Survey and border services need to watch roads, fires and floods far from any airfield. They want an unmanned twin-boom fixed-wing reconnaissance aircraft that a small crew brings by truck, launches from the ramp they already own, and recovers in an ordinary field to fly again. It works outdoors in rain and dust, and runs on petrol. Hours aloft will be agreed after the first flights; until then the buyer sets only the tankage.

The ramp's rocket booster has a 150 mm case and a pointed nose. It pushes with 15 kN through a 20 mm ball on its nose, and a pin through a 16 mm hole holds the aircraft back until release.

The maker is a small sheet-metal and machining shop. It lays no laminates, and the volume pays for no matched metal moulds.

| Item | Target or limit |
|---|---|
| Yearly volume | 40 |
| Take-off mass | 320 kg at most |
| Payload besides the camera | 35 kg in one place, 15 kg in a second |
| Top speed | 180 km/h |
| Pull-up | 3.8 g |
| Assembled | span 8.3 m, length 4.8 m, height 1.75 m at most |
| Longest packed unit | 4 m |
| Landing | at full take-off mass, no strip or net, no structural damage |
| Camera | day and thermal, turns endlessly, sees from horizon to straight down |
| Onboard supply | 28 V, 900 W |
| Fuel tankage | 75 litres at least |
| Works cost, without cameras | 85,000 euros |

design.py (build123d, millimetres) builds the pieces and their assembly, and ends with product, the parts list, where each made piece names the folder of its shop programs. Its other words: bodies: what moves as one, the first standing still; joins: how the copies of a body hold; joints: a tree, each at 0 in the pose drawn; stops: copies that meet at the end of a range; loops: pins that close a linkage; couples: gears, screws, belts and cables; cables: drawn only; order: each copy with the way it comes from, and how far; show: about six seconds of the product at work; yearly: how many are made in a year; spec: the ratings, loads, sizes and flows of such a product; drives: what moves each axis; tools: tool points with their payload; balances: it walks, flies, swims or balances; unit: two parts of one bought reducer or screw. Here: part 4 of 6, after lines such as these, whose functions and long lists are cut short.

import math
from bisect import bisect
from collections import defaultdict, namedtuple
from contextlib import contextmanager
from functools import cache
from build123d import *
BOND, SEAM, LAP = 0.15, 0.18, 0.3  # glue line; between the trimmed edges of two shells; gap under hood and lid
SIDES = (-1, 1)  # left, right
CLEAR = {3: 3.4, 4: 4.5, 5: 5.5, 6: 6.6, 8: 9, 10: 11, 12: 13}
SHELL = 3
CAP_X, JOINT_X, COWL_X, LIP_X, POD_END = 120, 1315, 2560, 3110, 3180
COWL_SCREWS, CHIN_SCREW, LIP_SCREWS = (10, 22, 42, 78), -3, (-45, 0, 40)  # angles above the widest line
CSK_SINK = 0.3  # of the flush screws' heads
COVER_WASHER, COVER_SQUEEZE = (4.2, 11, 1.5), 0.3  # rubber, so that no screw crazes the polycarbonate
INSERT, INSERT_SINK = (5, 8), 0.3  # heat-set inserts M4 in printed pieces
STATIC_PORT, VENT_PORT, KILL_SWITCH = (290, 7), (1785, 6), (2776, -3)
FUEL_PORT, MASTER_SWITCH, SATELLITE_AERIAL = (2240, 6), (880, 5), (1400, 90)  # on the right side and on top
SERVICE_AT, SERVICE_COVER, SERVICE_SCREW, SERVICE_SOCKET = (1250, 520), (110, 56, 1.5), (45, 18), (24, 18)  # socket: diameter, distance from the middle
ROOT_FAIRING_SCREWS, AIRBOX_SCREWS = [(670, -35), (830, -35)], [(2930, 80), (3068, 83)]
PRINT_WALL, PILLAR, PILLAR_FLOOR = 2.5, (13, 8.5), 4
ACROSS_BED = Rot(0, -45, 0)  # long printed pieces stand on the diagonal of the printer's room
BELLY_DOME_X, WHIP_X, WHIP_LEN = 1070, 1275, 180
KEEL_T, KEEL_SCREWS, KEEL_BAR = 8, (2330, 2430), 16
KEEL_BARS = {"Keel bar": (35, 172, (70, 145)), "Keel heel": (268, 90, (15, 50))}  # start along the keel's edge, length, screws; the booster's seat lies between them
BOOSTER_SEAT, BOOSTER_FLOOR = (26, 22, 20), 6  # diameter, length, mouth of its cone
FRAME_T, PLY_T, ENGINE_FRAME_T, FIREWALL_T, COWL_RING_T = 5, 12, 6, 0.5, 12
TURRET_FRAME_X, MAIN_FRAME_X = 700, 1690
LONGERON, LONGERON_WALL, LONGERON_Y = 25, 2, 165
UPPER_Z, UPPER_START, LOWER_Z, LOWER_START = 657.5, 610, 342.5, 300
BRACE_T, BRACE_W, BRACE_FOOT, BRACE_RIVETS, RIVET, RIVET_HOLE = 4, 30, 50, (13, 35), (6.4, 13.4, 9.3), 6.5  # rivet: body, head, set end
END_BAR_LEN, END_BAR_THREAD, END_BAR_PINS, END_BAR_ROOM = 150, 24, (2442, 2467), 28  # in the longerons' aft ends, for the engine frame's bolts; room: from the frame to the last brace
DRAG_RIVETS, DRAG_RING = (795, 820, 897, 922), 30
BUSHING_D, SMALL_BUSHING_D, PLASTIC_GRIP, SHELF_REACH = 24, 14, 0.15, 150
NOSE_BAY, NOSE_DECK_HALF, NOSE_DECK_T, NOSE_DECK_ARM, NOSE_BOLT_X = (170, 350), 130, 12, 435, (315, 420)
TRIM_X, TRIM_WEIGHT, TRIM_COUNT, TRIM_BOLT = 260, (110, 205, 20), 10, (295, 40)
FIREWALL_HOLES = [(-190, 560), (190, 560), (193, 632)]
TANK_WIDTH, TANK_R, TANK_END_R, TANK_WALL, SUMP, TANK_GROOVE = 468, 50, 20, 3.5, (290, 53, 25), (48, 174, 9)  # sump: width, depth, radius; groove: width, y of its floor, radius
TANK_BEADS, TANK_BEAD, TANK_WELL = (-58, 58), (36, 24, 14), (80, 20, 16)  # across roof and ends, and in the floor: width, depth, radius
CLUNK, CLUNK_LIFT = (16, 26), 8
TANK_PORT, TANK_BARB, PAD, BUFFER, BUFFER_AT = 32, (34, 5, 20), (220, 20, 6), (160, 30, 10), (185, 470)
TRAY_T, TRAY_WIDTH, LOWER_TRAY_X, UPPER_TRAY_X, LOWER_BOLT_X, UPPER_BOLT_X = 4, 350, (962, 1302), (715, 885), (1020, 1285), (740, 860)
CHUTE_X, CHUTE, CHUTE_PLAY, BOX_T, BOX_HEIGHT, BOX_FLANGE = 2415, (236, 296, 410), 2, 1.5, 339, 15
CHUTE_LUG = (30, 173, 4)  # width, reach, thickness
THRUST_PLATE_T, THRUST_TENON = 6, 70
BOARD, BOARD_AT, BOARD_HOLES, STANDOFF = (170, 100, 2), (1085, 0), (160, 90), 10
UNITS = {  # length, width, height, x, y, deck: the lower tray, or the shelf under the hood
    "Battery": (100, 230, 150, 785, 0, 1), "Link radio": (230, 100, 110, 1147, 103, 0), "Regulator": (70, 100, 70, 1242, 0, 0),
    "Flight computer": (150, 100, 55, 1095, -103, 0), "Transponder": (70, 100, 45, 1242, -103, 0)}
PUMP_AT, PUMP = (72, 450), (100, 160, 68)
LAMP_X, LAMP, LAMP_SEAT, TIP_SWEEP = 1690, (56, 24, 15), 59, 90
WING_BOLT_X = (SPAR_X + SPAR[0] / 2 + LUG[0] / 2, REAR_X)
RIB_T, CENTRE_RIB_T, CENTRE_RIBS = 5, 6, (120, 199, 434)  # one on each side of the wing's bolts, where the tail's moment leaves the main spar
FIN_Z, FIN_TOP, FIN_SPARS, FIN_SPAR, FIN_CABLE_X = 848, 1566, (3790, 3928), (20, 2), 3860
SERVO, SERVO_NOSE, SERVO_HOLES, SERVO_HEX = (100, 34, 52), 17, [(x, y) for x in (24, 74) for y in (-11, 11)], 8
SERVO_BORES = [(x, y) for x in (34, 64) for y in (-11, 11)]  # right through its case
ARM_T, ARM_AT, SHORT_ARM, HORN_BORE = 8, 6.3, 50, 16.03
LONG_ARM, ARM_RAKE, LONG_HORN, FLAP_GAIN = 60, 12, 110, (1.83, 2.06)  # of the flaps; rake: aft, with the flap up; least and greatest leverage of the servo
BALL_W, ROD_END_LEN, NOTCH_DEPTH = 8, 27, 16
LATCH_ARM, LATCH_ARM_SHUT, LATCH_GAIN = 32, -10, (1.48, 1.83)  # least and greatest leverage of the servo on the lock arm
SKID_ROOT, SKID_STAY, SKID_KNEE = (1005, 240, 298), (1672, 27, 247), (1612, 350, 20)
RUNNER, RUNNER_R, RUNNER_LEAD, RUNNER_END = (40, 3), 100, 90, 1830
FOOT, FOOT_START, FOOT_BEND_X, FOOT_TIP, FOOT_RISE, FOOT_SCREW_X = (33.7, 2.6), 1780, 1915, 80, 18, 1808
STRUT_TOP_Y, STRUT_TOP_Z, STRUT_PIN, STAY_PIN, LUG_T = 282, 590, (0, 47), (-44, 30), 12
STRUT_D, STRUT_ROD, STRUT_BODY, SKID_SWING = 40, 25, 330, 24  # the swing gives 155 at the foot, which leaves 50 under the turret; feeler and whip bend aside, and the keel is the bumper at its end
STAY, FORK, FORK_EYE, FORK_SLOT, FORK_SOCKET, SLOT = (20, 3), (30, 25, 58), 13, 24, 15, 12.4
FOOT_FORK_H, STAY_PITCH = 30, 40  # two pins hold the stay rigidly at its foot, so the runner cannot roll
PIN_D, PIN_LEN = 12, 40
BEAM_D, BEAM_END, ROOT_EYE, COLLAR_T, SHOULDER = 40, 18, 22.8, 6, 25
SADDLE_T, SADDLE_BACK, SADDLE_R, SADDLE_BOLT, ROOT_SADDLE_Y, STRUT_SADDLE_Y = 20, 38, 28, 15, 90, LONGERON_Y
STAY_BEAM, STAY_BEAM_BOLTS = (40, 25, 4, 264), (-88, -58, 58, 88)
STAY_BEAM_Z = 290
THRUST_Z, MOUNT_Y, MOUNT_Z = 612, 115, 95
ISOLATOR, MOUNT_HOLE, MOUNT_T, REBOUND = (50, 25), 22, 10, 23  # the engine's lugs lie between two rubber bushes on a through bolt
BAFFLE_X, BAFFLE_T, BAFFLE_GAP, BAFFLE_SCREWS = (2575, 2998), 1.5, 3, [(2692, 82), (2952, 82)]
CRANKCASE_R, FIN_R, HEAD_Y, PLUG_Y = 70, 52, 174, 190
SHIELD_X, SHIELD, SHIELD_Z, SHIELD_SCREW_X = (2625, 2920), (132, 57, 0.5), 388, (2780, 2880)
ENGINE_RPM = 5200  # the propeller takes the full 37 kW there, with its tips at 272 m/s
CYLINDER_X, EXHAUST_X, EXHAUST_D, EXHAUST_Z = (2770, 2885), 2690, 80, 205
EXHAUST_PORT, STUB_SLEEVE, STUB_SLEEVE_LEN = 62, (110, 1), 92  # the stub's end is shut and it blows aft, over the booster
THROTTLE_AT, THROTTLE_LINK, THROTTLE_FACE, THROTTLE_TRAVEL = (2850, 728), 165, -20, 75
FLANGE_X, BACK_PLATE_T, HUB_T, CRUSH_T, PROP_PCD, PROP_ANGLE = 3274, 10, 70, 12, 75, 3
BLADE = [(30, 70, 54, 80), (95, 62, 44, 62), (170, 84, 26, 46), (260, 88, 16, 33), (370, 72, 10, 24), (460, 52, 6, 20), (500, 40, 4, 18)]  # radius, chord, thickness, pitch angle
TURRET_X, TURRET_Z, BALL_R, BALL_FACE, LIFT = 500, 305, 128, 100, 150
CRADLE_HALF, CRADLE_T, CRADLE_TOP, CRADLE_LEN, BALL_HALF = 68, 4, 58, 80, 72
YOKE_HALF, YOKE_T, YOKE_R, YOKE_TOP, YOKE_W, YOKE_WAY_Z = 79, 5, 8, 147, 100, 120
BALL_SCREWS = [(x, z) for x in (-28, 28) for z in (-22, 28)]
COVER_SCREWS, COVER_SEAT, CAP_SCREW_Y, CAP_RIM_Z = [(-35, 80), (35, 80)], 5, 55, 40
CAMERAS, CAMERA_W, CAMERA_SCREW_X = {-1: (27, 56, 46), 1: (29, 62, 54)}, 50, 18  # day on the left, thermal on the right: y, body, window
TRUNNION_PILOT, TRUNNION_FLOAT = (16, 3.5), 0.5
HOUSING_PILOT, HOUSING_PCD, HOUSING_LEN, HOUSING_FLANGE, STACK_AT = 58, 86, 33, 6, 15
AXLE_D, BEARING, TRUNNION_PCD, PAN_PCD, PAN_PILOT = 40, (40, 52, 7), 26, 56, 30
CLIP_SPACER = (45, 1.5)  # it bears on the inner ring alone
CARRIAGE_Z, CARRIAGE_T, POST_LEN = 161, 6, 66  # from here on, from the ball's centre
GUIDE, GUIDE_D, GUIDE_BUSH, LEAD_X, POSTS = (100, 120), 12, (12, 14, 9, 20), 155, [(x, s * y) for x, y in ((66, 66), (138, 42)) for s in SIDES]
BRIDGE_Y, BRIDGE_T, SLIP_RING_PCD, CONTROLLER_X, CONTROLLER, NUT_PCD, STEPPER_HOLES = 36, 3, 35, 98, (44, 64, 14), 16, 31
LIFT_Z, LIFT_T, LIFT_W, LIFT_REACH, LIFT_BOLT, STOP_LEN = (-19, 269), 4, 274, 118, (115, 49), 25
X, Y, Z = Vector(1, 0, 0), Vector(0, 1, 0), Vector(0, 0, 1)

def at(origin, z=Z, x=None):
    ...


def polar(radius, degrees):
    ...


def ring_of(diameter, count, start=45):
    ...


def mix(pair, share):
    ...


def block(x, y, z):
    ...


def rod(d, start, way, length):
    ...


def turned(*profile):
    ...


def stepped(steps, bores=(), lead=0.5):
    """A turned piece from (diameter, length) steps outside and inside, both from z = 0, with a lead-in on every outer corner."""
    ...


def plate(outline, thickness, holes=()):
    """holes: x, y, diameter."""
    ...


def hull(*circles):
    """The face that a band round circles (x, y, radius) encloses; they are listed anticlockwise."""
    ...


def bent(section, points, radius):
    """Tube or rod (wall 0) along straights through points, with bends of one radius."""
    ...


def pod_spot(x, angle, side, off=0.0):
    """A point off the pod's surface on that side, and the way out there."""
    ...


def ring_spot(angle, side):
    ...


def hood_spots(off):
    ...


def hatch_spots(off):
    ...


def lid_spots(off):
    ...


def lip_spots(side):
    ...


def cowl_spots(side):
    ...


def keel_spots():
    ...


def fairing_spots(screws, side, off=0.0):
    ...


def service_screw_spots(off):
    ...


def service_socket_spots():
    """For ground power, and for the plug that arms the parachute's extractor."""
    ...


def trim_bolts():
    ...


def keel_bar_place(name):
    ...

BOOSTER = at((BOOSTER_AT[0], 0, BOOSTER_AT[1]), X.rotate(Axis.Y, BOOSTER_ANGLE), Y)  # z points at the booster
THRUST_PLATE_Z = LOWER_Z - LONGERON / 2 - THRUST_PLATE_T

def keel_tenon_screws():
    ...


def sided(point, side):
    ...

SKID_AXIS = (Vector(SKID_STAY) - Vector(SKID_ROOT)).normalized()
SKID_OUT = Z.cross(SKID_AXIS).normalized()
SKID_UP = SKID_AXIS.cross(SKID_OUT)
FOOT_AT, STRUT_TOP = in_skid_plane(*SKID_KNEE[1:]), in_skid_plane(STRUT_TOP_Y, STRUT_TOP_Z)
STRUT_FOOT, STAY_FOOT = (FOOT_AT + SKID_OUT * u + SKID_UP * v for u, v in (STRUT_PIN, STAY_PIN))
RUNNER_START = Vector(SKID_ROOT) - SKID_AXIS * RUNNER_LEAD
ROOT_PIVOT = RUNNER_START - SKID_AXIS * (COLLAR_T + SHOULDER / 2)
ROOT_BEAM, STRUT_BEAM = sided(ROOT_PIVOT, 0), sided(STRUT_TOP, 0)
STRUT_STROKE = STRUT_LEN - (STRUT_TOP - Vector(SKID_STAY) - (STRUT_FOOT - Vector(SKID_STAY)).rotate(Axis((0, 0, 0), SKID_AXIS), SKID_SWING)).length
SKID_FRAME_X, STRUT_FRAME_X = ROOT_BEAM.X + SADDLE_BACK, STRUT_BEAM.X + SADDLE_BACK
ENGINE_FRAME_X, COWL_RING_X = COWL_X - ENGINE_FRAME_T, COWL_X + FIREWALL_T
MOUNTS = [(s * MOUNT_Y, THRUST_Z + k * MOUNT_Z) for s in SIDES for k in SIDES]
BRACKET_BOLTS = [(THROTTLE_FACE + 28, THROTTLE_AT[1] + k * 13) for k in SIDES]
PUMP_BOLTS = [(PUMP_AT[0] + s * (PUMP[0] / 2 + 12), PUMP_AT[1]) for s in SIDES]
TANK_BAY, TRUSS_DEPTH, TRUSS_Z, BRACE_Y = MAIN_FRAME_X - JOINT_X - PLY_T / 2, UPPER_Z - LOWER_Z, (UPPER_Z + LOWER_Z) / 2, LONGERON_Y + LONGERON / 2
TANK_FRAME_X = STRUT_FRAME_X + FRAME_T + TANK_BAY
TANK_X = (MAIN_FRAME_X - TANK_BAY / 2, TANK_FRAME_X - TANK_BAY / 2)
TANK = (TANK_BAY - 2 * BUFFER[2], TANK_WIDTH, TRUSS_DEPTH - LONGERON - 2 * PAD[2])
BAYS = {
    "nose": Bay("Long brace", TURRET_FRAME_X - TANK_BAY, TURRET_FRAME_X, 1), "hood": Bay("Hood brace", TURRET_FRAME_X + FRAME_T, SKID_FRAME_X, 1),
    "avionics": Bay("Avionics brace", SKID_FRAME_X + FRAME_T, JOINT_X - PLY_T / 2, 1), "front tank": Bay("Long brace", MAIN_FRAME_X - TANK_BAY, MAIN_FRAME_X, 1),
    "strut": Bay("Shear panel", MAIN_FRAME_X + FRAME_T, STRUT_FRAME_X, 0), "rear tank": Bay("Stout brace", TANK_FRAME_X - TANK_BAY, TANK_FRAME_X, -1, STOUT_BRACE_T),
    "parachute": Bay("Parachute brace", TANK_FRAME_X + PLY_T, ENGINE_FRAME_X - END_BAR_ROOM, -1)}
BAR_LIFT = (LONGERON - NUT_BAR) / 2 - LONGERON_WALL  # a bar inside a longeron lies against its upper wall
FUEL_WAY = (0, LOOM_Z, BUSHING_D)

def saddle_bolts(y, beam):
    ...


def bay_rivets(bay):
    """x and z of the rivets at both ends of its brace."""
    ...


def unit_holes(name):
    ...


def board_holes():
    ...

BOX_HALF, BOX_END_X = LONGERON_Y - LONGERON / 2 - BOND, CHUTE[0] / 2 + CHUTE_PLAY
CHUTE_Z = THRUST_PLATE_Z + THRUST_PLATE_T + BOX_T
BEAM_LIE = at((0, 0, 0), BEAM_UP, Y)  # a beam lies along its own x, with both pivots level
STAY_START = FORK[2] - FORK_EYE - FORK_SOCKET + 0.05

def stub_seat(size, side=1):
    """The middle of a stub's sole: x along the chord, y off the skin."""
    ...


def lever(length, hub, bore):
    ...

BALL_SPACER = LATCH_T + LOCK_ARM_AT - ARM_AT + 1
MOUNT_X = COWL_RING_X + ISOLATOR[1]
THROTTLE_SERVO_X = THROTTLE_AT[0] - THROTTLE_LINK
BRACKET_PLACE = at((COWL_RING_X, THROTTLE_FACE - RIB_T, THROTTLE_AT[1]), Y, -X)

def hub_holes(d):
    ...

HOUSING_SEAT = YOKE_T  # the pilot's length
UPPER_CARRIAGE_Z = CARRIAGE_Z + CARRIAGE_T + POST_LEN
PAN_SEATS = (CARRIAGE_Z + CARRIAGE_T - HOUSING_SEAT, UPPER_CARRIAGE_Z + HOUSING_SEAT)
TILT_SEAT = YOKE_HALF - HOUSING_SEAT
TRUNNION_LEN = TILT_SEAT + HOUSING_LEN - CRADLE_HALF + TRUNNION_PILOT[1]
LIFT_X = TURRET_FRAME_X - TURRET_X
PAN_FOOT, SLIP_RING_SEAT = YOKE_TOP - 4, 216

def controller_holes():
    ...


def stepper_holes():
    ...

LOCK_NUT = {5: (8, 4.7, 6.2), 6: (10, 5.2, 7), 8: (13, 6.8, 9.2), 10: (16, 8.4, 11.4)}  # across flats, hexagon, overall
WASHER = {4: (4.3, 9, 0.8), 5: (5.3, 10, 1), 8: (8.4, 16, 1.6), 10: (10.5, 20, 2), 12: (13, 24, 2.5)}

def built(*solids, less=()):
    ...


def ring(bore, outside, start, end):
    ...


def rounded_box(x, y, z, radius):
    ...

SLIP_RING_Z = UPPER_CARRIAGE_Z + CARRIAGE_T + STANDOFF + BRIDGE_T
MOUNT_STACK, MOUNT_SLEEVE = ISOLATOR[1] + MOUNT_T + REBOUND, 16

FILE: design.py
def engine_threads():
    return [*(((x, s * y, THRUST_Z), -Z * 11) for x, y in BAFFLE_SCREWS for s in SIDES), *(((x, 0, SHIELD_Z + SHIELD[2]), Z * 11) for x in SHIELD_SCREW_X)]


def engine():
    x0, (tx, tz) = MOUNT_X + MOUNT_T, THROTTLE_AT
    on_axis = Location(Plane.YZ.offset(MOUNT_X))
    spider = [on_axis * plate(hull((0, THRUST_Z, 40), (y, z, ISOLATOR[0] / 2 + 3)), MOUNT_T, [(y, z, MOUNT_HOLE)]) for y, z in MOUNTS]
    crankcase = [rod(2 * CRANKCASE_R, (x0, 0, THRUST_Z), X, 70), rounded_box((x0 + 60, 2960), (-65, 65), (THRUST_Z - 62, THRUST_Z + 62), 25),
                 Solid.make_cone(58, 34, FLANGE_X - 28 - 2950, Plane((2950, 0, THRUST_Z), Y, X))]
    fins = turned((0, 0), *(p for z in range(60, 168, 12) for p in ((38, z), (38, z + 7), (FIN_R, z + 8), (FIN_R, z + 11))), (30, HEAD_Y - 2), (9, HEAD_Y), (9, PLUG_Y), (0, PLUG_Y))
    cylinders = [at((x, 0, THRUST_Z), Y * s) * fins for x in CYLINDER_X for s in SIDES]
    pipes = [bent((32, 0), [(x, s * 105, THRUST_Z - 20), (x, s * 105, 490), (x, s * 10, 455)], 40) for x in CYLINDER_X for s in SIDES]
    muffler = [at((EXHAUST_X - 55, 0, 452), X) * stepped([(104, 275)], lead=14), rod(EXHAUST_D, (EXHAUST_X, 0, EXHAUST_Z), Z, 245)]
    outlet = [rod(EXHAUST_D - 4, (EXHAUST_X, 0, EXHAUST_Z + 2), Z, 120), rod(EXHAUST_PORT, (EXHAUST_X, 0, EXHAUST_Z + 4 + EXHAUST_PORT / 2), X, EXHAUST_D)]
    carburettor = [rod(46, (tx, 5, THRUST_Z + 50), Z, tz + 22 - THRUST_Z - 50), rod(20, (tx, 0, tz), -Y, ARM_AT - 0.2 - THROTTLE_FACE), rod(36, (tx, 5, tz), X, 50), rod(64, (tx + 40, 5, tz - 4), X, 100)]
    bosses = [*(block((x - 8, x + 8), (-y - 9, y + 9), (THRUST_Z - 14, THRUST_Z)) for x, y in BAFFLE_SCREWS), *(rod(14, (x, 0, SHIELD_Z + SHIELD[2]), Z, 16) for x in SHIELD_SCREW_X)]
    return built(*spider, *crankcase, *cylinders, *pipes, *muffler, *carburettor, *bosses,
                 less=[*outlet, rod(40.1, (FLANGE_X, 0, THRUST_Z), -X, 60.1), rod(8.1, (tx, -40, tz), Y, 30), *(rod(5, start, way, way.length) for start, way in engine_threads())])


def crankshaft():
    return built(rod(40, (0, 0, 0), -Z, 60), rod(100, (0, 0, 0), -Z, 18), rod(25, (0, 0, 0), Z, 20), less=[rod(d, (x, y, 0), -Z, 18) for x, y, d in hub_holes(8)])


def throttle_lever():
    return built(lever(SHORT_ARM, 10, 0), rod(8, (0, 0, 0), -Z, 16))


def propeller():
    sections = [Wire.make_ellipse(chord / 2, thickness / 2, Plane((r, 0, HUB_T / 2), (0, *polar(1, pitch)), X)) for r, chord, thickness, pitch in BLADE]
    blade = Solid.make_loft(sections) & block((0, 600), (-100, 100), (0.5, HUB_T - 0.5))
    return built(rod(104, (0, 0, 0), Z, HUB_T), blade, Rot(0, 0, 180) * blade, less=[rod(d, (x, y, 0), Z, HUB_T) for x, y, d in [(0, 0, 25.1), *hub_holes(8.4)]])


def unit_socket(name, k):
    """Where the plug ends in one of the two sockets on a unit's top."""
    _, _, height, x, y, deck = UNITS[name]
    return Vector(x + k * 20, y, DECKS[deck] + height + 10)


DECKS = (LOWER_Z + LONGERON / 2 + TRAY_T, TURRET_Z + LIFT_Z[0] + LIFT_T)


def avionics(name):
    length, width, height, x, y, deck = UNITS[name]
    z = DECKS[deck]
    sockets = [rod(20, unit_socket(name, k), -Z, 14) for k in SIDES]
    return built(rounded_box((x - length / 2, x + length / 2), (y - width / 2, y + width / 2), (z + 1, z + height), 4), *sockets,
                 block((x - length / 2 - 14, x + length / 2 + 14), (y - width / 2, y + width / 2), (z, z + 3)), less=[rod(CLEAR[4], (*p, z), Z, 3) for p in unit_holes(name)])


def gimbal_controller():
    length, width, height = CONTROLLER
    return built(block((-length / 2, length / 2), (-width / 2, width / 2), (0, height)), block((-8, 8), (-width / 2 - 10, width / 2 + 10), (0, 2)),
                 less=[rod(CLEAR[3], (0, y, 0), Z, 2) for _, y in controller_holes()])


CAMERA_SOCKET = (12, -54)  # length, z; on its front, where the ball is roomy


def camera(side):
    _, size, glass = CAMERAS[side]
    lens = BALL_FACE + CRADLE_TOP - CRADLE_T - 6
    return built(rounded_box((-size / 2, size / 2), (-CAMERA_W / 2, CAMERA_W / 2), (-100, 0), 4), rod(glass - 6, (0, 0, -90), -Z, lens - 90),
                 rod(12, (0, 0, CAMERA_SOCKET[1]), -X, size / 2 + CAMERA_SOCKET[0]), less=[rod(4, (k * CAMERA_SCREW_X, 0, 0), -Z, 8) for k in SIDES])


def camera_window(side):
    return built(rod(CAMERAS[side][2], (0, 0, 0), Z, 2))


def fuel_pump():
    width, height, depth = PUMP
    return built(block((-width / 2 - 20, width / 2 + 20), (-14, 14), (0, 4)), rounded_box((-width / 2, width / 2), (-height / 2, height / 2), (1, depth), 10),
                 less=[rod(CLEAR[5], (y - PUMP_AT[0], 0, 0), Z, 4) for y, _ in PUMP_BOLTS])


def tank_fitting():
    """In the tank's roof: one barb opens under the roof, the other leads down a hose to a clunk in the well. The clunk draws through its sides, so the floor can't shut it."""
    reach, y, z = TANK_BARB
    dip = TANK[2] + SUMP[1] + TANK_WELL[1] - TANK_WALL - CLUNK_LIFT
    bores = [rod(5, (0, k * y, z), way, length) for k, depth in zip(SIDES, (dip - 4, 12)) for way, length in ((X, reach), (-Z, z + depth))]
    inlets = [rod(4, Vector(0, -y, 6 - dip) - way * CLUNK[0], way, 2 * CLUNK[0]) for way in (X, Y)]
    return built(rod(TANK_PORT + 1.5, (0, 0, 0), -Z, 12), rod(TANK_PORT + 10, (0, 0, 0), Z, 3), rod(24, (0, 0, 0), Z, z + 6), rod(8, (0, -y, 0), -Z, dip),
                 rod(CLUNK[0], (0, -y, -dip), Z, CLUNK[1]), *(rod(8, (0, k * y, z), X, reach) for k in SIDES), less=bores + inlets)


def parachute_pack():
    """Its container is screwed down by two lugs. A strap holds the flaps shut until the release draws its pin."""
    (length, width, height), (lug_w, reach, lug_t), z = CHUTE, CHUTE_LUG, UPPER_Z + LONGERON / 2 - CHUTE_Z
    strap = rounded_box((-lug_w / 2, lug_w / 2), (-width / 2 - 1.5, width / 2 + 1.5), (z, height + 1.5), 1) & rounded_box((-length, length), (-width / 2 - 1.5, width / 2 + 1.5), (0, height + 1.5), 31.5)
    return built(rounded_box((-length / 2, length / 2), (-width / 2, width / 2), (0, height), 30), strap, rounded_box((-25, 25), (-20, 20), (height - 4, height + 14), 3),
                 block((-lug_w / 2, lug_w / 2), (-reach, reach), (z, z + lug_t)), less=[rod(CLEAR[6], (0, s * LONGERON_Y, z), Z, lug_t) for s in SIDES])


def panel_fitting(stem, length, head, height):
    """Its stem goes through a shell, from z = 0 down."""
    return built(rod(stem, (0, 0, 0), -Z, length), turned((0, 0), (head / 2, 0), (head / 2, height / 2), (head / 2 - height / 2, height), (0, height)))


def static_port():
    return panel_fitting(10, 14, 26, 2)


def fuel_filler():
    return panel_fitting(20, 24, 50, 5)


def vent_valve():
    return panel_fitting(20, 30, 50, 5)


def service_socket():
    """Set in from behind, just under the shell's outside."""
    d = SERVICE_SOCKET[0]
    return built(rod(d - 0.2, (0, 0, -0.6), -Z, 30), rod(d + 6, (0, 0, -SHELL - 0.7), -Z, 2), less=[rod(d - 6, (0, 0, 0), -Z, 6)])


def satellite_aerial():
    return panel_fitting(12, 12, 44, 9)


def hole_plug():
    return panel_fitting(11.8, 2.5, 15, 0.8)


def tube_plug():
    return panel_fitting(FIN_SPAR[0] - 2 * FIN_SPAR[1] + PLASTIC_GRIP, 8, FIN_SPAR[0] - 0.4, 1.8)


def cable_bushing(d, sheet):
    """A rubber grommet with a lip on each side of the sheet, which lies under z = 0."""
    return built(ring(d - 4, d, -sheet, 0), ring(d - 4, d + 3, 0, 1.5), ring(d - 4, d + 2, -sheet - 1.5, -sheet))


def dome_aerial():
    return panel_fitting(20, 10, 130, 26)


def whip_aerial():
    return built(panel_fitting(12, 10, 26, 12), rod(8, (0, 0, 0), Z, 40), rod(4, (0, 0, 0), Z, WHIP_LEN))


def kill_switch():
    return built(rod(22, (0, 0, 1), -Z, 36), rounded_box((-22, 22), (-26, 26), (0, 10), 3))


def master_switch():
    return panel_fitting(22, 40, 32, 4)


def wing_lamp():
    with BuildPart() as lamp:
        with BuildSketch():
            SlotOverall(*LAMP[:2])
        extrude(amount=LAMP[2])
        fillet(lamp.edges().group_by(Axis.Z)[-1], 11)
        add(rod(10, (0, 0, 0), -Z, 12))
    return lamp.part


# ======== Where every copy sits, what holds it and when it goes in
PLACES, BODIES, JOINS, STEPS, FRAMES = defaultdict(list), defaultdict(list), [], [[]], [Location()]
JOINTS, LOOPS, DRIVES, STOPS = [], [], [], []
SIDE_NAME = {-1: "left", 1: "right"}
LEVERS = {LONG_ARM: "Long", LONG_HORN: "Long", SHORT_ARM: "Short", LATCH_ARM: "Latch"}
ORIGIN = Vector()


def here(point):
    return (FRAMES[-1] * Pos(Vector(point))).position


def listed(vector):
    return [round(v, 5) + 0 for v in vector]


def heading(way):
    return listed(here(way) - FRAMES[-1].position)


def copy_of(name, place, body="airframe", **joins):
    PLACES[name].append(FRAMES[-1] * place)
    label = f"{name}-{len(PLACES[name])}"
    BODIES[body].append(label)
    for how, others in joins.items():
        JOINS.extend([label, other, how] for other in ([others] if isinstance(others, str) else others))
    return label


def step(labels, way=None, travel=0, **first):
    """way: where it comes from; a list of straight moves; or how it is formed in place."""
    words = {"in_place": way} if isinstance(way, str) else {"path": list(map(heading, way))} if isinstance(way, list) else {"from": heading(way), "travel": travel} if travel else {}
    STEPS[-1].append({"put": labels, **first, **words})
    return labels


def put(name, place, way=None, travel=0, body="airframe", **joins):
    return step([copy_of(name, place, body, **joins)], way, travel)[0]


@contextmanager
def group(name, way, travel=0):
    STEPS.append([])
    yield
    steps = STEPS.pop()
    STEPS[-1].append({"group": name, "steps": steps})
    step(["@" + name], way, travel)


@contextmanager
def seen_from(place):
    FRAMES.append(place)
    yield
    FRAMES.pop()


def screws(kind, size, length, seats, out, body="airframe"):
    return step([copy_of(f"{kind} screw M{size}x{length}", at(seat, out), body) for seat in seats], out, length + 2)


def washers(size, seats, out, body="airframe"):
    step([copy_of(f"Washer M{size}", at(seat, out), body) for seat in seats], out, 12)
    return [Vector(seat) + out * WASHER[size][2] for seat in seats]


def nuts(size, seats, out, body="airframe"):
    step([copy_of(f"Lock nut M{size}", at(seat, out), body) for seat in seats], out, 2 * size + 2)


def bolts(size, length, grip, seats, out, body="airframe", kind="Cap"):
    screws(kind, size, length, seats, out, body)
    nuts(size, [Vector(seat) - out * grip for seat in seats], -out, body)


def crush_tubes(kind, mouths, out, length, section):
    step([copy_of(kind + " crush tube", at(mouth, -out), glue=section) for mouth in mouths], out, length + 2)


def flush_screws(spots, length=12, body="airframe"):
    for point, n in spots:
        screws("Flush", 4, length, [point - n * CSK_SINK], n, body)


def cover_screws(spots):
    for point, n in spots:
        seat = point - n * COVER_SQUEEZE
        put("Cover washer", at(seat, n), n, 12)
        screws("Button", 4, 12, [seat + n * COVER_WASHER[2]], n)


def pillar_screws(places, side):
    for point, n in fairing_spots(places, side, PILLAR_FLOOR):
        put("Button screw M4x10", at(point, n), n, 70)


def inserts(piece, spots):
    # They are set with heat
    for point, n in spots:
        put("Insert", at(point - n * INSERT_SINK, n), n, 10, press=piece)


def joint(name, on, point, axis, travel=None, kind="hinge", **words):
    JOINTS.append({"name": name, "type": kind, "on": on, "moves": name, "at": listed(here(point)), "axis": heading(axis), **({"range": list(travel)} if travel else {}), **words})


def loop(first, second, point, axis):
    LOOPS.append({"between": [first, second], "at": listed(here(point)), "axis": heading(axis)})


def drive(name, by, rated, peak, speed, **words):
    DRIVES.append({"joint": name, "by": by, "rated": rated, "peak": peak, "speed": speed, **words})


def station(x, y=0, z=0):
    """For frames, and for sawn pieces that run aft."""
    return Pos(x, y, z) * Location(Plane.YZ)


def across(y0, y1):
    """For ribs."""
    return Pos(0, max(y0, y1), 0) * Location(Plane.XZ)


def fit_servo(name, body, shaft, out, case_way, sheet=RIB_T, arm=None, arm_way=None, from_behind=False, gain=(1, 1)):
    """A sealed 28 V servo behind a sheet; its hexagon shaft is clocked to the arm. gain: least and greatest leverage of its linkage."""
    lie = at(shaft, out, case_way)
    unit = step([copy_of("Servo", lie), copy_of("Servo shaft", at(shaft, out, arm_way or case_way), body)], -out, 20)
    seats = [(lie * Pos(u, v, sheet)).position for u, v in SERVO_HOLES]
    if from_behind:
        screws("Cap", 4, 60, [(lie * Pos(u, v, -SERVO[2])).position for u, v in SERVO_BORES], -out)
    elif sheet > RIB_T:
        flush_screws([(seat, out) for seat in seats])
    else:
        screws("Button", 4, 12, seats, out)
    drive(name, unit, round(16 * gain[0], 1), round(27 * gain[0], 1), round(100 / gain[1]))
    if arm:
        put(LEVERS[arm] + " arm", at(shaft + out * ARM_AT, out, arm_way), out, 12, body)
        screws("Cap", 4, 10, washers(4, [shaft + out * (ARM_AT + ARM_T)], out, body), out, body)


def fit_link(name, shaft, pivot, out, arm, driven, raised=False):
    """The servo's arm, a rod with two ball ends, and the driven lever; both are given from pivot to ball."""
    a, b = (p + out * (ARM_AT + ARM_T + (BALL_SPACER if raised else 1) + BALL_W / 2) for p in (shaft + arm, pivot + driven))
    servo, link, run = name + " servo", name + " link", (b - a).normalized()
    if raised:
        put("Ball spacer", at(a - out * (BALL_W / 2 + BALL_SPACER), out), out, 20, servo)
    for ball, body in ((a, servo), (b, name))[raised:]:
        washers(5, [ball - out * (BALL_W / 2 + 1)], out, body)
    with group(link, out, 30):
        put(f"Link rod {round((b - a).length)}", at(a + run * 17, -run), body=link)
        for ball, inward, body in ((a, run, servo), (b, -run, name)):
            put("Thin nut M5", at(ball + inward * ROD_END_LEN, inward), -inward, 16, link)
            lie = at(ball, -inward, inward.cross(out))
            step([copy_of("Rod end", lie, link), copy_of("Rod end ball", lie, body)], -inward, 14)
    screws("Cap", 5, 20 if raised else 16, [a + out * (BALL_W / 2)], out, servo)
    screws("Cap", 5, 16, [b + out * (BALL_W / 2)], out, name)
    joint(servo, "airframe", shaft, out)
    joint(link, servo, a, out)
    loop(link, name, b, out)


def fit_bush(rib_label, point, out):
    put("Hinge bush", at(point + out * RIB_T, out), out, 14, press=rib_label)


def fit_stub(name, size, side, sheet):
    seat = stub_seat(size, side)
    put(name, seat.location * Pos(0, 0, -size.width / 2), seat.y_dir, 20, glue=sheet)


def hang_surface(name, piece, tube_piece, foil, s, tube_span, out, servo_x, horn, tube_way, travel, arm=None):
    """Horn and collar either side of the drive rib's bush, the tube through all bushes, the surface on the tube, and the link. arm: from shaft to ball, if it isn't like the horn."""
    pivot, length = Vector(foil.hinge, 0, 0) + out * s, tube_span[1] - tube_span[0]
    put(LEVERS[horn] + " horn", at(pivot + out * ARM_AT, out, -Z), X, 40, name)
    collar = put("Tube collar", at(pivot - out * ARM_AT, -out), X, 40, name)
    shaft = put(tube_piece, at(pivot + out * (tube_span[0] - s), out, Z), tube_way, length + 150, name, glue=collar)
    put("Spring pin", at(pivot + out * (ARM_AT + ARM_T / 2) + X * 12, X), X, 30, name, press=[shaft, BODIES[name][0]])
    put(piece, Location(), X, 80, name, glue=shaft)
    joint(name, "airframe", pivot, Y, travel)
    fit_link(name, pivot + X * (servo_x - foil.hinge), pivot, out, arm or -Z * horn, -Z * horn)


def fit_engine(wall, firewall):
    step([copy_of("Cable bushing", at((COWL_RING_X, y, z), X), snap=wall) for y, z in FIREWALL_HOLES], X, 12)
    put("Cowl ring", station(COWL_RING_X), X, 20, glue=firewall)
    put("Throttle bracket", BRACKET_PLACE, X, 20)
    bolts(5, 20, RIB_T + FIREWALL_T + ENGINE_FRAME_T, [(COWL_RING_X + RIB_T, y, z) for y, z in BRACKET_BOLTS], X)
    shaft, pivot = (Vector(x, THROTTLE_FACE, THROTTLE_AT[1]) for x in (THROTTLE_SERVO_X, THROTTLE_AT[0]))
    fit_servo("throttle", "throttle servo", shaft, -Y, -X, arm=SHORT_ARM, arm_way=Z)
    with group("engine", X, 200):
        unit = step([copy_of("Engine", Location()), copy_of("Crankshaft", HUB, "propeller"), copy_of("Throttle lever", at(pivot - Y * ARM_AT, -Y, Z), "throttle")])
        step([copy_of("Isolator", at((COWL_RING_X, y, z), X)) for y, z in MOUNTS], -X, 40)
        step([copy_of("Rebound bush", at((MOUNT_X + MOUNT_T, y, z), X)) for y, z in MOUNTS], X, 25)
        with group("heat shield", -Z, 260):
            shield = put("Heat shield", Pos(0, 0, SHIELD_Z))
            put("Stub sleeve", Pos(EXHAUST_X, 0, SHIELD_Z - STUB_SLEEVE_LEN), -Z, 20, weld=shield)
        screws("Cap", 5, 10, washers(5, [(x, 0, SHIELD_Z) for x in SHIELD_SCREW_X], -Z), -Z)
        for s in SIDES:
            put(SIDE_NAME[s].title() + " baffle", Location(), Y * s, 200)
            screws("Cap", 5, 12, washers(5, [(x, s * y, THRUST_Z + BAFFLE_T) for x, y in BAFFLE_SCREWS], Z), Z)
    for y, z in MOUNTS:
        put("Cap screw M10x80", at((COWL_RING_X + MOUNT_STACK, y, z), X), [X * 82, Y * (2 * y)])
    nuts(10, [(ENGINE_FRAME_X, y, z) for y, z in MOUNTS], -X)
    joint("propeller", "airframe", HUB.position, -X)  # clockwise from behind, as its blades are set; it is swung by hand on the ramp
    drive("propeller", unit[:2], 68, 72, 6 * ENGINE_RPM)
    joint("throttle", "airframe", pivot, Y, (-THROTTLE_TRAVEL / 2, THROTTLE_TRAVEL / 2))
    fit_link("throttle", shaft, pivot, -Y, Z * SHORT_ARM, Z * SHORT_ARM)


def fit_saddles(kind, beam_at, y):
    step([copy_of(kind + " saddle", at(beam_at + Y * (s * y + SADDLE_T / 2), -Y, X)) for s in SIDES], -X, 20)
    screws("Button", 8, 16, [(beam_at.X + SADDLE_BACK + FRAME_T, y, z) for y, z in saddle_bolts(y, beam_at)], X)


def skid_plane(point, side, shift=0.0):
    """In the plane in which stay and strut swing, x outward and y up; shift: of the origin, along z."""
    out, up = sided(SKID_OUT, side), sided(SKID_UP, side)
    return at(sided(point, side) + out.cross(up) * shift, out.cross(up), out)


def fit_tank(x, facing, longerons):
    """It slides aft between four pads and is shut in between the buffers on two frames."""
    pads = [copy_of("Tank pad", Pos(x, s * LONGERON_Y, z), glue=longerons[k][s > 0]) for k, z in enumerate((LOWER_Z + LONGERON / 2, UPPER_Z - LONGERON / 2 - PAD[2])) for s in SIDES]
    step(pads[:2], Z, 30)
    step(pads[2:], -Z, 30)
    with group(f"tank at {x:.0f}", -X, x + TANK_BAY - LOWER_START):
        lie = at((x, 0, TRUSS_Z), Z, X * facing)
        tank = put("Fuel tank", lie, rests=pads[:2])
        put("Tank fitting", lie * Pos(0, 0, TANK[2] / 2), Z, TANK[2] + SUMP[1] + TANK_WELL[1] + 10, press=tank)


def fit_buffers(frame_label, x, way):
    step([copy_of("Tank buffer", at((x, s * BUFFER_AT[0], BUFFER_AT[1]), way, Z), glue=frame_label) for s in SIDES], way, 15)


def fit_braces(name, longerons):
    """Bonded and riveted to the longerons' outsides; the next frame is pushed up against their ends, which sets its station."""
    bay = BAYS[name]
    half, rivet = bay.thickness / 2, "Long blind rivet" if bay.thickness > BRACE_T else "Blind rivet"
    for s in SIDES:
        lie = Pos((bay.front + bay.rear) / 2, s * (BRACE_Y + half), TRUSS_Z) * Rot(0, 0, 180 * (bay.rise < 0)) * across(-half, half)
        put(bay.piece, lie, Y * s, 90, glue=[pair[s > 0] for pair in longerons])
        step([copy_of(rivet, at((x, s * (BRACE_Y + bay.thickness), z), Y * s)) for x, z in bay_rivets(bay)], Y * s, 12 + bay.thickness)


def fit_drag_plates(lower):
    face = LONGERON_Y - LONGERON / 2
    for s, carrier in zip(SIDES, lower):
        put("Drag plate", across(s * face, s * (face - BRACE_T)), Y * -s, 20, glue=carrier)
        step([copy_of("Blind rivet", at((x, s * (face - BRACE_T), LOWER_Z), Y * -s)) for x in DRAG_RIVETS], Y * -s, 16)


def fit_longeron(name, y, z, wall):
    """It butts on the engine's frame, and a bolt from behind the firewall draws it tight."""
    with group(f"{name.lower()} at {y}", -X, 20):
        box = put(name, station(0, y, z), glue=wall)
        if z == UPPER_Z:
            put("Nut bar", station(mix(WING_BOLT_X, 0.5), y, z + BAR_LIFT), X, 900, glue=box)
        bar = put("End bar", station(ENGINE_FRAME_X, y, z + BAR_LIFT), X, END_BAR_LEN + 10, glue=box)
        step([copy_of("Spring pin", Pos(x, y, z + 12), press=[box, bar]) for x in END_BAR_PINS], Z, 30)
    screws("Cap", 10, 30, washers(10, [(COWL_RING_X, y, z + BAR_LIFT)], X), X)
    return box


def fit_units(deck, travel):
    for name in (name for name, unit in UNITS.items() if unit[5] == deck):
        put(name, Location(), Z, travel)
        screws("Cap", 4, 8, [(*p, DECKS[deck] + 3) for p in unit_holes(name)], Z)


def fit_lower_tray():
    z = DECKS[0]
    with group("lower tray", [Z * 8, -Y * 500]):
        put("Lower tray", Pos(0, 0, z - TRAY_T))
        fit_units(0, 30)
        step([copy_of("Standoff", Pos(*p, z)) for p in board_holes()], Z, 10)
        put("Power board", Pos(*BOARD_AT, z + STANDOFF), Z, 160)
        screws("Cap", 3, 6, [(*p, z + STANDOFF + BOARD[2]) for p in board_holes()], Z)
    deck_bolts(LOWER_BOLT_X, z, TRAY_T)


NOSE_DECK_Z, UPPER_TRAY_Z = LOWER_Z + LONGERON / 2 + NOSE_DECK_T, UPPER_Z + LONGERON / 2 + TRAY_T


def deck_bolts(stations, top, thickness):
    bolts(5, 5 * math.ceil((LONGERON + thickness + LOCK_NUT[5][2] + 1) / 5), LONGERON + thickness, [(x, s * LONGERON_Y, top) for x in stations for s in SIDES], Z)


def fit_upper_tray():
    """Its nuts go in through its windows."""
    seats = [Vector(x, s * LONGERON_Y, UPPER_TRAY_Z) for x in UPPER_BOLT_X for s in SIDES]
    put("Upper tray", Pos(0, 0, UPPER_TRAY_Z - TRAY_T), Z, 150)
    screws("Cap", 5, 40, seats, Z)
    for seat in seats:
        put("Lock nut M5", at(seat - Z * (TRAY_T + LONGERON), -Z), [-Z * 14, Vector(mix(UPPER_TRAY_X, 0.5) - seat.X, -seat.Y / 2), Z * 300])


def fit_trim_weights():
    """Through the hood's opening, ahead of the turret."""
    levels = [NOSE_DECK_Z + k * TRIM_WEIGHT[2] for k in range(TRIM_COUNT + 1)]
    for z in levels[:-1]:
        put("Trim weight", Pos(0, 0, z), [Z * max(TURRET_Z + CARRIAGE_Z - z, 5), X * TRIM_WEIGHT[0], Z * 400])
    screws("Cap", 10, 220, washers(10, [(*p, levels[-1]) for p in trim_bolts()], Z), Z)


def fit_housing(seat, out, body, inner_body):
    """A housing with its bearing, screwed to a plate; seat: the end of its pilot."""
    lie = at(seat, out, X)
    with group(f"housing {len(PLACES['Bearing housing']) + 1}", out, 45):
        housing = put("Bearing housing", lie, body=body)
        rings = step([copy_of("Bearing outer ring", lie, body, press=housing), copy_of("Bearing inner ring", lie, inner_body), copy_of("Bearing balls", lie, body)], -out, 10)
    screws("Cap", 4, 10, [(lie * Pos(*p, HOUSING_SEAT + HOUSING_FLANGE)).position for p in ring_of(HOUSING_PCD, 4)], out, body)
    return housing, rings[1], lie * Pos(0, 0, STACK_AT)


def fit_rings(names, lie, out, housing, body, inner_body):
    """A frameless motor or a ring encoder, bonded in its housing."""
    return step([copy_of(names[0], lie, body, glue=housing), copy_of(names[1], lie, inner_body)], out, 60)


ENCODER = ("Encoder reader", "Encoder ring")

def fit_gimbal():
    yoke = put("Yoke", Location(), body="pan")
    for s in SIDES:
        put("Small cable bushing", at((0, s * YOKE_HALF, YOKE_WAY_Z), Y * s), Y * s, 12, "pan", snap=yoke)
    with group("ball", -Z, 200):
        put("Camera cradle", Location(), body="tilt")
        for side, name in zip(SIDES, ("Day", "Thermal")):
            y = side * CAMERAS[side][0]
            put(name + " camera", Pos(0, y, CRADLE_TOP - CRADLE_T), -Z, 100, "tilt")
            screws("Cap", 4, 10, [(k * CAMERA_SCREW_X, y, CRADLE_TOP) for k in SIDES], Z, "tilt")
        for side, name in zip(SIDES, ("Day", "Thermal")):
            half = put(SIDE_NAME[side].title() + " ball half", Location(), Y * side, 80, "tilt")
            flush_screws([(Vector(x, side * BALL_HALF, z), Y * side) for x, z in BALL_SCREWS], 8, "tilt")
            put(name + " window", Pos(0, side * CAMERAS[side][0], -BALL_FACE), -Z, 10, "tilt", glue=half)
    for side in SIDES:
        out = Y * side
        lie = at(out * (CRADLE_HALF - TRUNNION_PILOT[1]), out, X)
        trunnion = put("Tilt trunnion", lie, out, 20, "tilt")
        screws("Cap", 4, 35, [(lie * Pos(*p, TRUNNION_LEN - 8)).position for p in ring_of(TRUNNION_PCD, 4)], out, "tilt")
        housing, inner, stack = fit_housing(out * TILT_SEAT, out, "pan", "tilt")
        unit = fit_rings(("Tilt stator", "Tilt rotor") if side > 0 else ENCODER, stack, out, housing, "pan", "tilt")
        JOINS.extend([[inner, trunnion, "glue"], [unit[1], trunnion, "glue"]])
        put("Side cover", Rot(0, 0, 90 - 90 * side), out, 50, "pan")
        screws("Cap", 4, 10, [(x, side * (YOKE_HALF + COVER_SEAT), z) for x, z in COVER_SCREWS], out, "pan")
    drive("tilt", unit, 0.75, 2.1, 60)
    shaft = put("Pan shaft", Pos(0, 0, PAN_FOOT), Z, 10, "pan")
    screws("Cap", 5, 12, [(*p, YOKE_TOP + 6) for p in ring_of(PAN_PCD, 4)], Z, "pan")
    put("Turret cap", Location(), Z, 220, "pan")
    screws("Button", 4, 8, [(0, s * CAP_SCREW_Y, YOKE_TOP + 3) for s in SIDES], Z, "pan")
    top = UPPER_CARRIAGE_Z + CARRIAGE_T
    with group("lower carriage", Z, 100):
        carrier = put("Lower carriage", Pos(0, 0, CARRIAGE_Z), body="lift")
        housing, lower_ring, stack = fit_housing(Z * PAN_SEATS[0], Z, "lift", "pan")
        step([copy_of("Guide bush", at((GUIDE[0], s * GUIDE[1], CARRIAGE_Z), -Z), "lift", press=carrier) for s in SIDES], -Z, 12)
        step([copy_of("Carriage post", Pos(*p, CARRIAGE_Z + CARRIAGE_T), "lift") for p in POSTS], Z, 10)
        screws("Cap", 6, 16, [(*p, CARRIAGE_Z) for p in POSTS], -Z, "lift")
    motor = fit_rings(("Pan stator", "Pan rotor"), stack, Z, housing, "lift", "pan")
    drive("pan", motor, 1.25, 3.5, 60)
    with group("upper carriage", Z, 60):
        carrier = put("Upper carriage", Pos(0, 0, UPPER_CARRIAGE_Z), body="lift")
        housing, upper_ring, stack = fit_housing(Z * PAN_SEATS[1], -Z, "lift", "pan")
        encoder = fit_rings(ENCODER, stack, -Z, housing, "lift", "pan")
        step([copy_of("Guide bush", Pos(GUIDE[0], s * GUIDE[1], top), "lift", press=carrier) for s in SIDES], Z, 12)
        put("Small cable bushing", Pos(CONTROLLER_X - 34, 0, top), Z, 12, "lift", snap=carrier)
        put("Gimbal controller", Pos(CONTROLLER_X, 0, top), Z, 10, "lift")
        screws("Cap", 3, 8, [(*p, top + 2) for p in controller_holes()], Z, "lift")
    JOINS.extend([[lower_ring, shaft, "press"], [upper_ring, shaft, "glue"], [motor[1], shaft, "glue"], [encoder[1], shaft, "glue"]])
    screws("Cap", 6, 16, [(*p, top) for p in POSTS], Z, "lift")
    put("Clip spacer", Pos(0, 0, PAN_SEATS[1]), Z, 20, "pan")
    put("Circlip", Pos(0, 0, PAN_SEATS[1] + CLIP_SPACER[1]), Z, 20, "pan", snap=shaft)
    step([copy_of("Standoff", Pos(0, s * BRIDGE_Y, top), "lift") for s in SIDES], Z, 10)
    put("Slip ring bridge", Pos(0, 0, top + STANDOFF), Z, 10, "lift")
    screws("Cap", 3, 8, [(0, s * BRIDGE_Y, SLIP_RING_Z) for s in SIDES], Z, "lift")
    step([copy_of("Slip ring", Pos(0, 0, SLIP_RING_Z), "lift"), copy_of("Slip ring rotor", Pos(0, 0, SLIP_RING_Z), "pan", glue=shaft)], Z, 50)
    screws("Cap", 3, 6, [(*p, SLIP_RING_Z + 2.5) for p in ring_of(SLIP_RING_PCD, 3, 0)], Z, "lift")


def fit_turret():
    low, high = LIFT_Z
    guides = [(GUIDE[0], s * GUIDE[1]) for s in SIDES]
    shelf_bolts = lambda z, shelves: bolts(6, 15 + 5 * shelves, shelves * LIFT_T + FRAME_T, [(LIFT_X - LIFT_T, s * LIFT_BOLT[0], z) for s in SIDES], -X)
    put("Lift shelf", Pos(0, 0, low), -X, 20)
    put("Battery shelf", Pos(-TURRET_X, 0, low), X, 20)
    shelf_bolts(low + LIFT_BOLT[1], 2)
    rods = step([copy_of("Lift guide", Pos(*p, low + LIFT_T)) for p in guides], Z, 20)
    screws("Cap", 6, 16, [(*p, low) for p in guides], -Z)
    below = step([copy_of("Stop sleeve", Pos(*p, low + LIFT_T), glue=g) for p, g in zip(guides, rods)], Z, 290)
    with group("gimbal", Z, 420):
        fit_gimbal()
    above_it = step([copy_of("Stop sleeve", Pos(*p, high - LIFT_T - STOP_LEN), glue=g) for p, g in zip(guides, rods)], Z, 30)
    with group("lift drive", Z, 210):
        put("Lift shelf", Pos(0, 0, high) * Rot(180, 0, 0))
        unit = step([copy_of("Lift motor", Pos(LEAD_X, 0, high)), copy_of("Lead screw", Pos(LEAD_X, 0, high), "lead screw"),
                     copy_of("Lead nut", Pos(LEAD_X, 0, UPPER_CARRIAGE_Z + CARRIAGE_T), "lift")], Z, 210)
        screws("Cap", 3, 8, [(*p, high - LIFT_T) for p in stepper_holes()], -Z)
    shelf_bolts(high - LIFT_BOLT[1], 1)
    screws("Cap", 6, 16, [(*p, high) for p in guides], Z)
    for x, y in ring_of(NUT_PCD, 4):
        put("Cap screw M3x10", at((LEAD_X + x, y, UPPER_CARRIAGE_Z), -Z), [-Z * 45, Vector(x, y) * (25 if x < 0 else 12)], body="lift")
    joint("lift", "airframe", ORIGIN, -Z, (0, LIFT), "slide")
    joint("lead screw", "airframe", (LEAD_X, 0, high), Z)
    joint("pan", "lift", ORIGIN, Z)
    joint("tilt", "pan", ORIGIN, Y, (-20, 100))
    drive("lift", unit[:2], 250, 370, 20)
    STOPS.extend([{"joint": "lift", "at": 0, "between": ["Guide bush-3", above_it[0]]}, {"joint": "lift", "at": LIFT, "between": ["Guide bush-1", below[0]]}])


def fit_frames():
    """The pod's truss, bay by bay from the firewall forward, with all that it carries."""
    bulkhead = put("Engine frame", station(ENGINE_FRAME_X))
    firewall = put("Firewall", station(COWL_X), X, 20, glue=bulkhead)
    longerons = lower, upper = [], []
    for s in SIDES:
        upper.append(fit_longeron("Upper longeron", s * LONGERON_Y, UPPER_Z, bulkhead))
        lower.append(fit_longeron("Lower longeron", s * LONGERON_Y, LOWER_Z, bulkhead))
        for pair, z, stations in ((lower, LOWER_Z, NOSE_BOLT_X + LOWER_BOLT_X), (upper, UPPER_Z, UPPER_BOLT_X)):
            crush_tubes("Longeron", [(x, s * LONGERON_Y, z + LONGERON / 2) for x in stations], Z, LONGERON - LONGERON_WALL, pair[-1])
    fit_engine(bulkhead, firewall)

    @contextmanager
    def frame_on(name, x, bay):
        fit_braces(bay, longerons)
        with group(name.lower(), -X, x - LOWER_START + 200):
            yield put(name, station(x), glue=upper + lower)
    thrust = put("Thrust plate", Pos(0, 0, THRUST_PLATE_Z), -X, 20, glue=[bulkhead, *lower])
    with frame_on("Tank frame", TANK_FRAME_X, "parachute") as wall:
        put("Fuel pump", station(TANK_FRAME_X + PLY_T, *PUMP_AT), X, 20)
        studs = screws("Button", 5, 25, [(TANK_FRAME_X, y, z) for y, z in PUMP_BOLTS], -X)
        JOINS.extend([other, wall, "glue"] for other in (thrust, *studs))  # so the pump comes off from the parachute's bay
        nuts(5, [(TANK_FRAME_X + PLY_T + 4, y, z) for y, z in PUMP_BOLTS], X)
        fit_buffers(wall, TANK_FRAME_X, -X)
    fit_tank(TANK_X[1], -1, longerons)
    with frame_on("Strut frame", STRUT_FRAME_X, "rear tank") as wall:
        fit_saddles("Strut", STRUT_BEAM, STRUT_SADDLE_Y)
        put("Hose bushing", at((STRUT_FRAME_X, *FUEL_WAY[:2]), -X), -X, 12, snap=wall)
        fit_buffers(wall, STRUT_FRAME_X + FRAME_T, X)
    with frame_on("Main frame", MAIN_FRAME_X, "strut") as wall:
        with group("stay beam", -X, 20):
            carrier = put("Stay beam", at((MAIN_FRAME_X - STAY_BEAM[0] / 2, 0, STAY_BEAM_Z), -Y, X))
            step([copy_of("Stay lug", skid_plane(SKID_STAY, s, -LUG_T / 2), weld=carrier) for s in SIDES], -Z, 20)
            crush_tubes("Beam", [(MAIN_FRAME_X, y, STAY_BEAM_Z) for y in STAY_BEAM_BOLTS], X, STAY_BEAM[0] - STAY_BEAM[2], carrier)
        bolts(8, 55, STAY_BEAM[0] + FRAME_T, [(MAIN_FRAME_X - STAY_BEAM[0], y, STAY_BEAM_Z) for y in STAY_BEAM_BOLTS], -X)
        put("Hose bushing", at((MAIN_FRAME_X, *FUEL_WAY[:2]), -X), -X, 12, snap=wall)
        fit_buffers(wall, MAIN_FRAME_X, -X)
    fit_tank(TANK_X[0], 1, longerons)
    with frame_on("Joint frame", JOINT_X - PLY_T / 2, "front tank") as wall:
        fit_buffers(wall, JOINT_X + PLY_T / 2, X)
    fit_lower_tray()
    with frame_on("Skid frame", SKID_FRAME_X, "avionics"):
        fit_saddles("Root", ROOT_BEAM, ROOT_SADDLE_Y)
    fit_drag_plates(lower)
    with frame_on("Turret frame", TURRET_FRAME_X, "hood"), seen_from(TURRET):
        fit_turret()
    fit_braces("nose", longerons)
    put("Nose deck", Pos(0, 0, NOSE_DECK_Z - NOSE_DECK_T), [Z * 3, -X * 300])
    deck_bolts(NOSE_BOLT_X, NOSE_DECK_Z, NOSE_DECK_T)


def fit_shells():
    frames = [f"{name} frame-1" for name in ("Turret", "Skid", "Joint", "Main", "Strut", "Tank", "Engine")]

    def anchors(shell, spots):
        for point, n in spots:
            put("Anchor nut", at(point - n * (SHELL + BOND + 5), n), -n, 10, glue=shell)

    def fitting(name, shell, spot, travel):
        put(name, at(spot[0] + spot[1] * 0.1, spot[1], spot[1].cross(Z) if abs(spot[1].Z) < 0.9 else X), spot[1], travel, glue=shell)
    chin = put("Cowl chin", Location(), -Z, 260, glue="Cowl ring-1")
    cover_screws([ring_spot(CHIN_SCREW, s) for s in SIDES])
    with group("front belly", -Z, 400):
        bow = put("Front belly", Location(), glue=frames[:3])
        anchors(bow, [spot for s in SIDES for spot in fairing_spots(ROOT_FAIRING_SCREWS, s)])
        put("Turret collar", Location(), -Z, 40, glue=bow)
        fitting("Dome aerial", bow, pod_spot(BELLY_DOME_X, -90, 1), 15)
        fitting("Whip aerial", bow, pod_spot(WHIP_X, -90, 1), 15)
    with group("rear belly", -Z, 400):
        shell = put("Rear belly", Location(), glue=frames[2:])
        put("Keel", Location(Plane.XZ.offset(-KEEL_T / 2)), -Z, 80, glue=[shell, "Thrust plate-1"])
        for point, n in keel_spots():
            screws("Button", 4, 12, [point - n * (SHELL + 0.15)], -n)
        with seen_from(BOOSTER):
            put("Booster seat", Location(), Z, 15)
            screws("Cap", 4, 16, [Z * BOOSTER_FLOOR], Z)
        for name, (_, _, spots) in KEEL_BARS.items():
            with seen_from(keel_bar_place(name)):
                put(name, Location(), X, 20)
                screws("Cap", 4, 25, [(KEEL_BAR / 2, 0, z) for z in spots], X)
        with seen_from(keel_bar_place("Keel bar")):
            put("Feeler", Location(), -Z, 40, glue="Keel bar-1")
    flush_screws([(Vector(x, 0, THRUST_PLATE_Z + THRUST_PLATE_T), Z) for x in keel_tenon_screws()], 16)
    with group("parachute box", Z, 400):
        box = [put("Parachute box", at((CHUTE_X, 0, CHUTE_Z - BOX_T), Z, X * s), Y * s, 20, glue=["Thrust plate-1", f"Lower longeron-{k}", f"Upper longeron-{k}"]) for k, s in enumerate(SIDES, 1)]
        for k in SIDES:
            put("Parachute box end", at((CHUTE_X + k * BOX_END_X, 0, CHUTE_Z + 3 * BOX_T), X * k, Z), X * k, 30, glue=box)
    nose = put("Nose cap", Location(), Z, 200, glue=bow)
    with group("front shell", Z, 400):
        front = put("Front shell", Location(), glue=[*frames[:3], bow, nose])
        anchors(front, hood_spots(0) + hatch_spots(0) + service_screw_spots(0))
        for s in SIDES:
            fitting("Static port", front, pod_spot(*STATIC_PORT, s), 20)
        fitting("Master switch", front, pod_spot(*MASTER_SWITCH, 1), 45)
        for name, (point, n) in zip(("Ground socket", "Arming socket"), service_socket_spots()):
            put(name, at(point, n), -n, 10, glue=front)
    put("Service cover", Location(), -Y, 20)
    cover_screws(service_screw_spots(BOND + SERVICE_COVER[2]))
    with group("middle shell", Z, 400):
        middle = put("Middle shell", Location(), glue=[*frames[2:], shell])
        anchors(middle, lid_spots(0))
        fitting("Satellite aerial", middle, pod_spot(*SATELLITE_AERIAL, 1), 15)
    fitting("Fuel filler", middle, pod_spot(*FUEL_PORT, 1), 30)
    fitting("Vent valve", middle, pod_spot(*VENT_PORT, -1), 32)
    with group("cowl lip", X, 260):
        lip = put("Cowl lip", Location())
        inserts(lip, [(point - n * (SHELL + LAP), n) for s in SIDES for point, n in lip_spots(s)])
    for s in SIDES:
        with group(SIDE_NAME[s] + " cowl", Y * s, 280):
            cowl = put(SIDE_NAME[s].title() + " cowl", Location())
            anchors(cowl, fairing_spots(AIRBOX_SCREWS, s))
            put(SIDE_NAME[s].title() + " ram scoop", Location(), Z, 80, glue=cowl)
            put(SIDE_NAME[s].title() + " cowl tab", Location(), Y * s, 10, glue=cowl)
        cover_screws(cowl_spots(s))
    fitting("Kill switch", "Left cowl-1", pod_spot(*KILL_SWITCH, -1), 45)
    put("Airbox cover", Location(), Z, 120)
    for s in SIDES:
        pillar_screws(AIRBOX_SCREWS, s)
        side = SIDE_NAME[s].title()
        put(side + " side scoop", ACROSS_BED.inverse(), Y * s, 80, glue=[shell, chin])
        put(side + " skid fairing", ACROSS_BED.inverse(), Y * s, 80, glue=[bow, shell])
        put(side + " bolt fairing", Location(), Y * s, 60, glue=middle)


def fit_pin(point, axis, body):
    head = point + axis * (FORK[0] / 2)
    lie = at(head, axis)
    put("Clevis pin", lie, axis, PIN_LEN + 2, body)
    washers(12, [head - axis * FORK[0]], -axis, body)
    put("Split pin", lie * at((0, PIN_D / 2 + 0.3, 5.5 - PIN_LEN), Y, X), "opened", body=body)


def fit_skids():
    put("Root beam", Pos(ROOT_BEAM) * BEAM_LIE, -Y, 600)
    screws("Cap", 8, 20, [ROOT_BEAM + Y * (s * ROOT_SADDLE_Y) + Z * SADDLE_R for s in SIDES], Z)
    put("Strut beam", Pos(STRUT_BEAM) * BEAM_LIE, -Y, 620)
    for s in SIDES:
        put("Cap screw M8x20", at(STRUT_BEAM + Y * (s * STRUT_SADDLE_Y) - X * SADDLE_R, -X), [-X * 22, -Y * (s * 60), Z * 300])
    for s in SIDES:
        side, axis = SIDE_NAME[s], sided(SKID_AXIS, s)
        skid, stay, strut, piston = (f"{side} {name}" for name in ("skid", "stay", "strut", "strut rod"))
        pivot, stay_top, stay_foot, top, foot = (sided(p, s) for p in (ROOT_PIVOT, SKID_STAY, STAY_FOOT, STRUT_TOP, STRUT_FOOT))
        for k in SIDES:
            put("Hinge bush", at(pivot + axis * (k * ROOT_EYE / 2), axis * k), axis * k, 14, press="Root beam-1")
        with group(skid, sided(SKID_OUT, s), 80):
            runner = put(side.title() + " runner", Location(), body=skid)
            put("Runner plug", at(sided(RUNNER_START, s) + axis * 20, -axis), -axis, 25, skid, weld=runner)
            put("Foot lug", skid_plane(FOOT_AT, s, -LUG_T / 2), X, 220, skid, weld=runner)
            sole = sided((0, *SKID_KNEE[1:]), s)
            put("Skid foot", Pos(sole), X, 60, skid)
            bolts(6, 50, RUNNER[0], [sole + X * FOOT_SCREW_X + Y * (s * RUNNER[0] / 2)], Y * s, skid, "Button")
        put("Shoulder screw", at(pivot + axis * (SHOULDER / 2), -axis), -axis, SHOULDER + 22, skid)
        down = (stay_foot - stay_top).normalized()
        sideways = min(down.cross(axis), axis.cross(down), key=lambda way: way.Z)
        with group(stay, sideways, 60):
            link = put("Stay", at(stay_top + down * STAY_START, down, axis), body=stay)
            for name, end, way in (("Stay fork", stay_top, down), ("Stay foot fork", stay_foot, -down)):
                put(name, at(end, way, axis), -way, 20, stay, weld=link)
        fit_pin(stay_top, axis, stay)
        fit_pin(stay_foot, axis, stay)
        fit_pin(stay_foot - down * STAY_PITCH, axis, stay)
        down = (foot - top).normalized()
        unit = step([copy_of("Strut cylinder", at(top, down, axis), strut), copy_of("Strut rod", at(foot, -down, axis), piston)], sided(SKID_OUT, s), 100)
        fit_pin(top, axis, "airframe")
        fit_pin(foot, axis, piston)
        put(side.title() + " root fairing", ACROSS_BED.inverse(), Y * s, 140)
        pillar_screws(ROOT_FAIRING_SCREWS, s)
        joint(skid, "airframe", pivot, axis * s, (0, SKID_SWING), holds_by="load")
        joint(stay, "airframe", stay_top, axis * s)
        loop(stay, skid, stay_foot, axis)
        joint(strut, "airframe", top, axis * s)
        joint(piston, strut, top, -down, (0, round(STRUT_STROKE, 1)), "slide", holds_by=unit)
        loop(piston, skid, foot, axis)
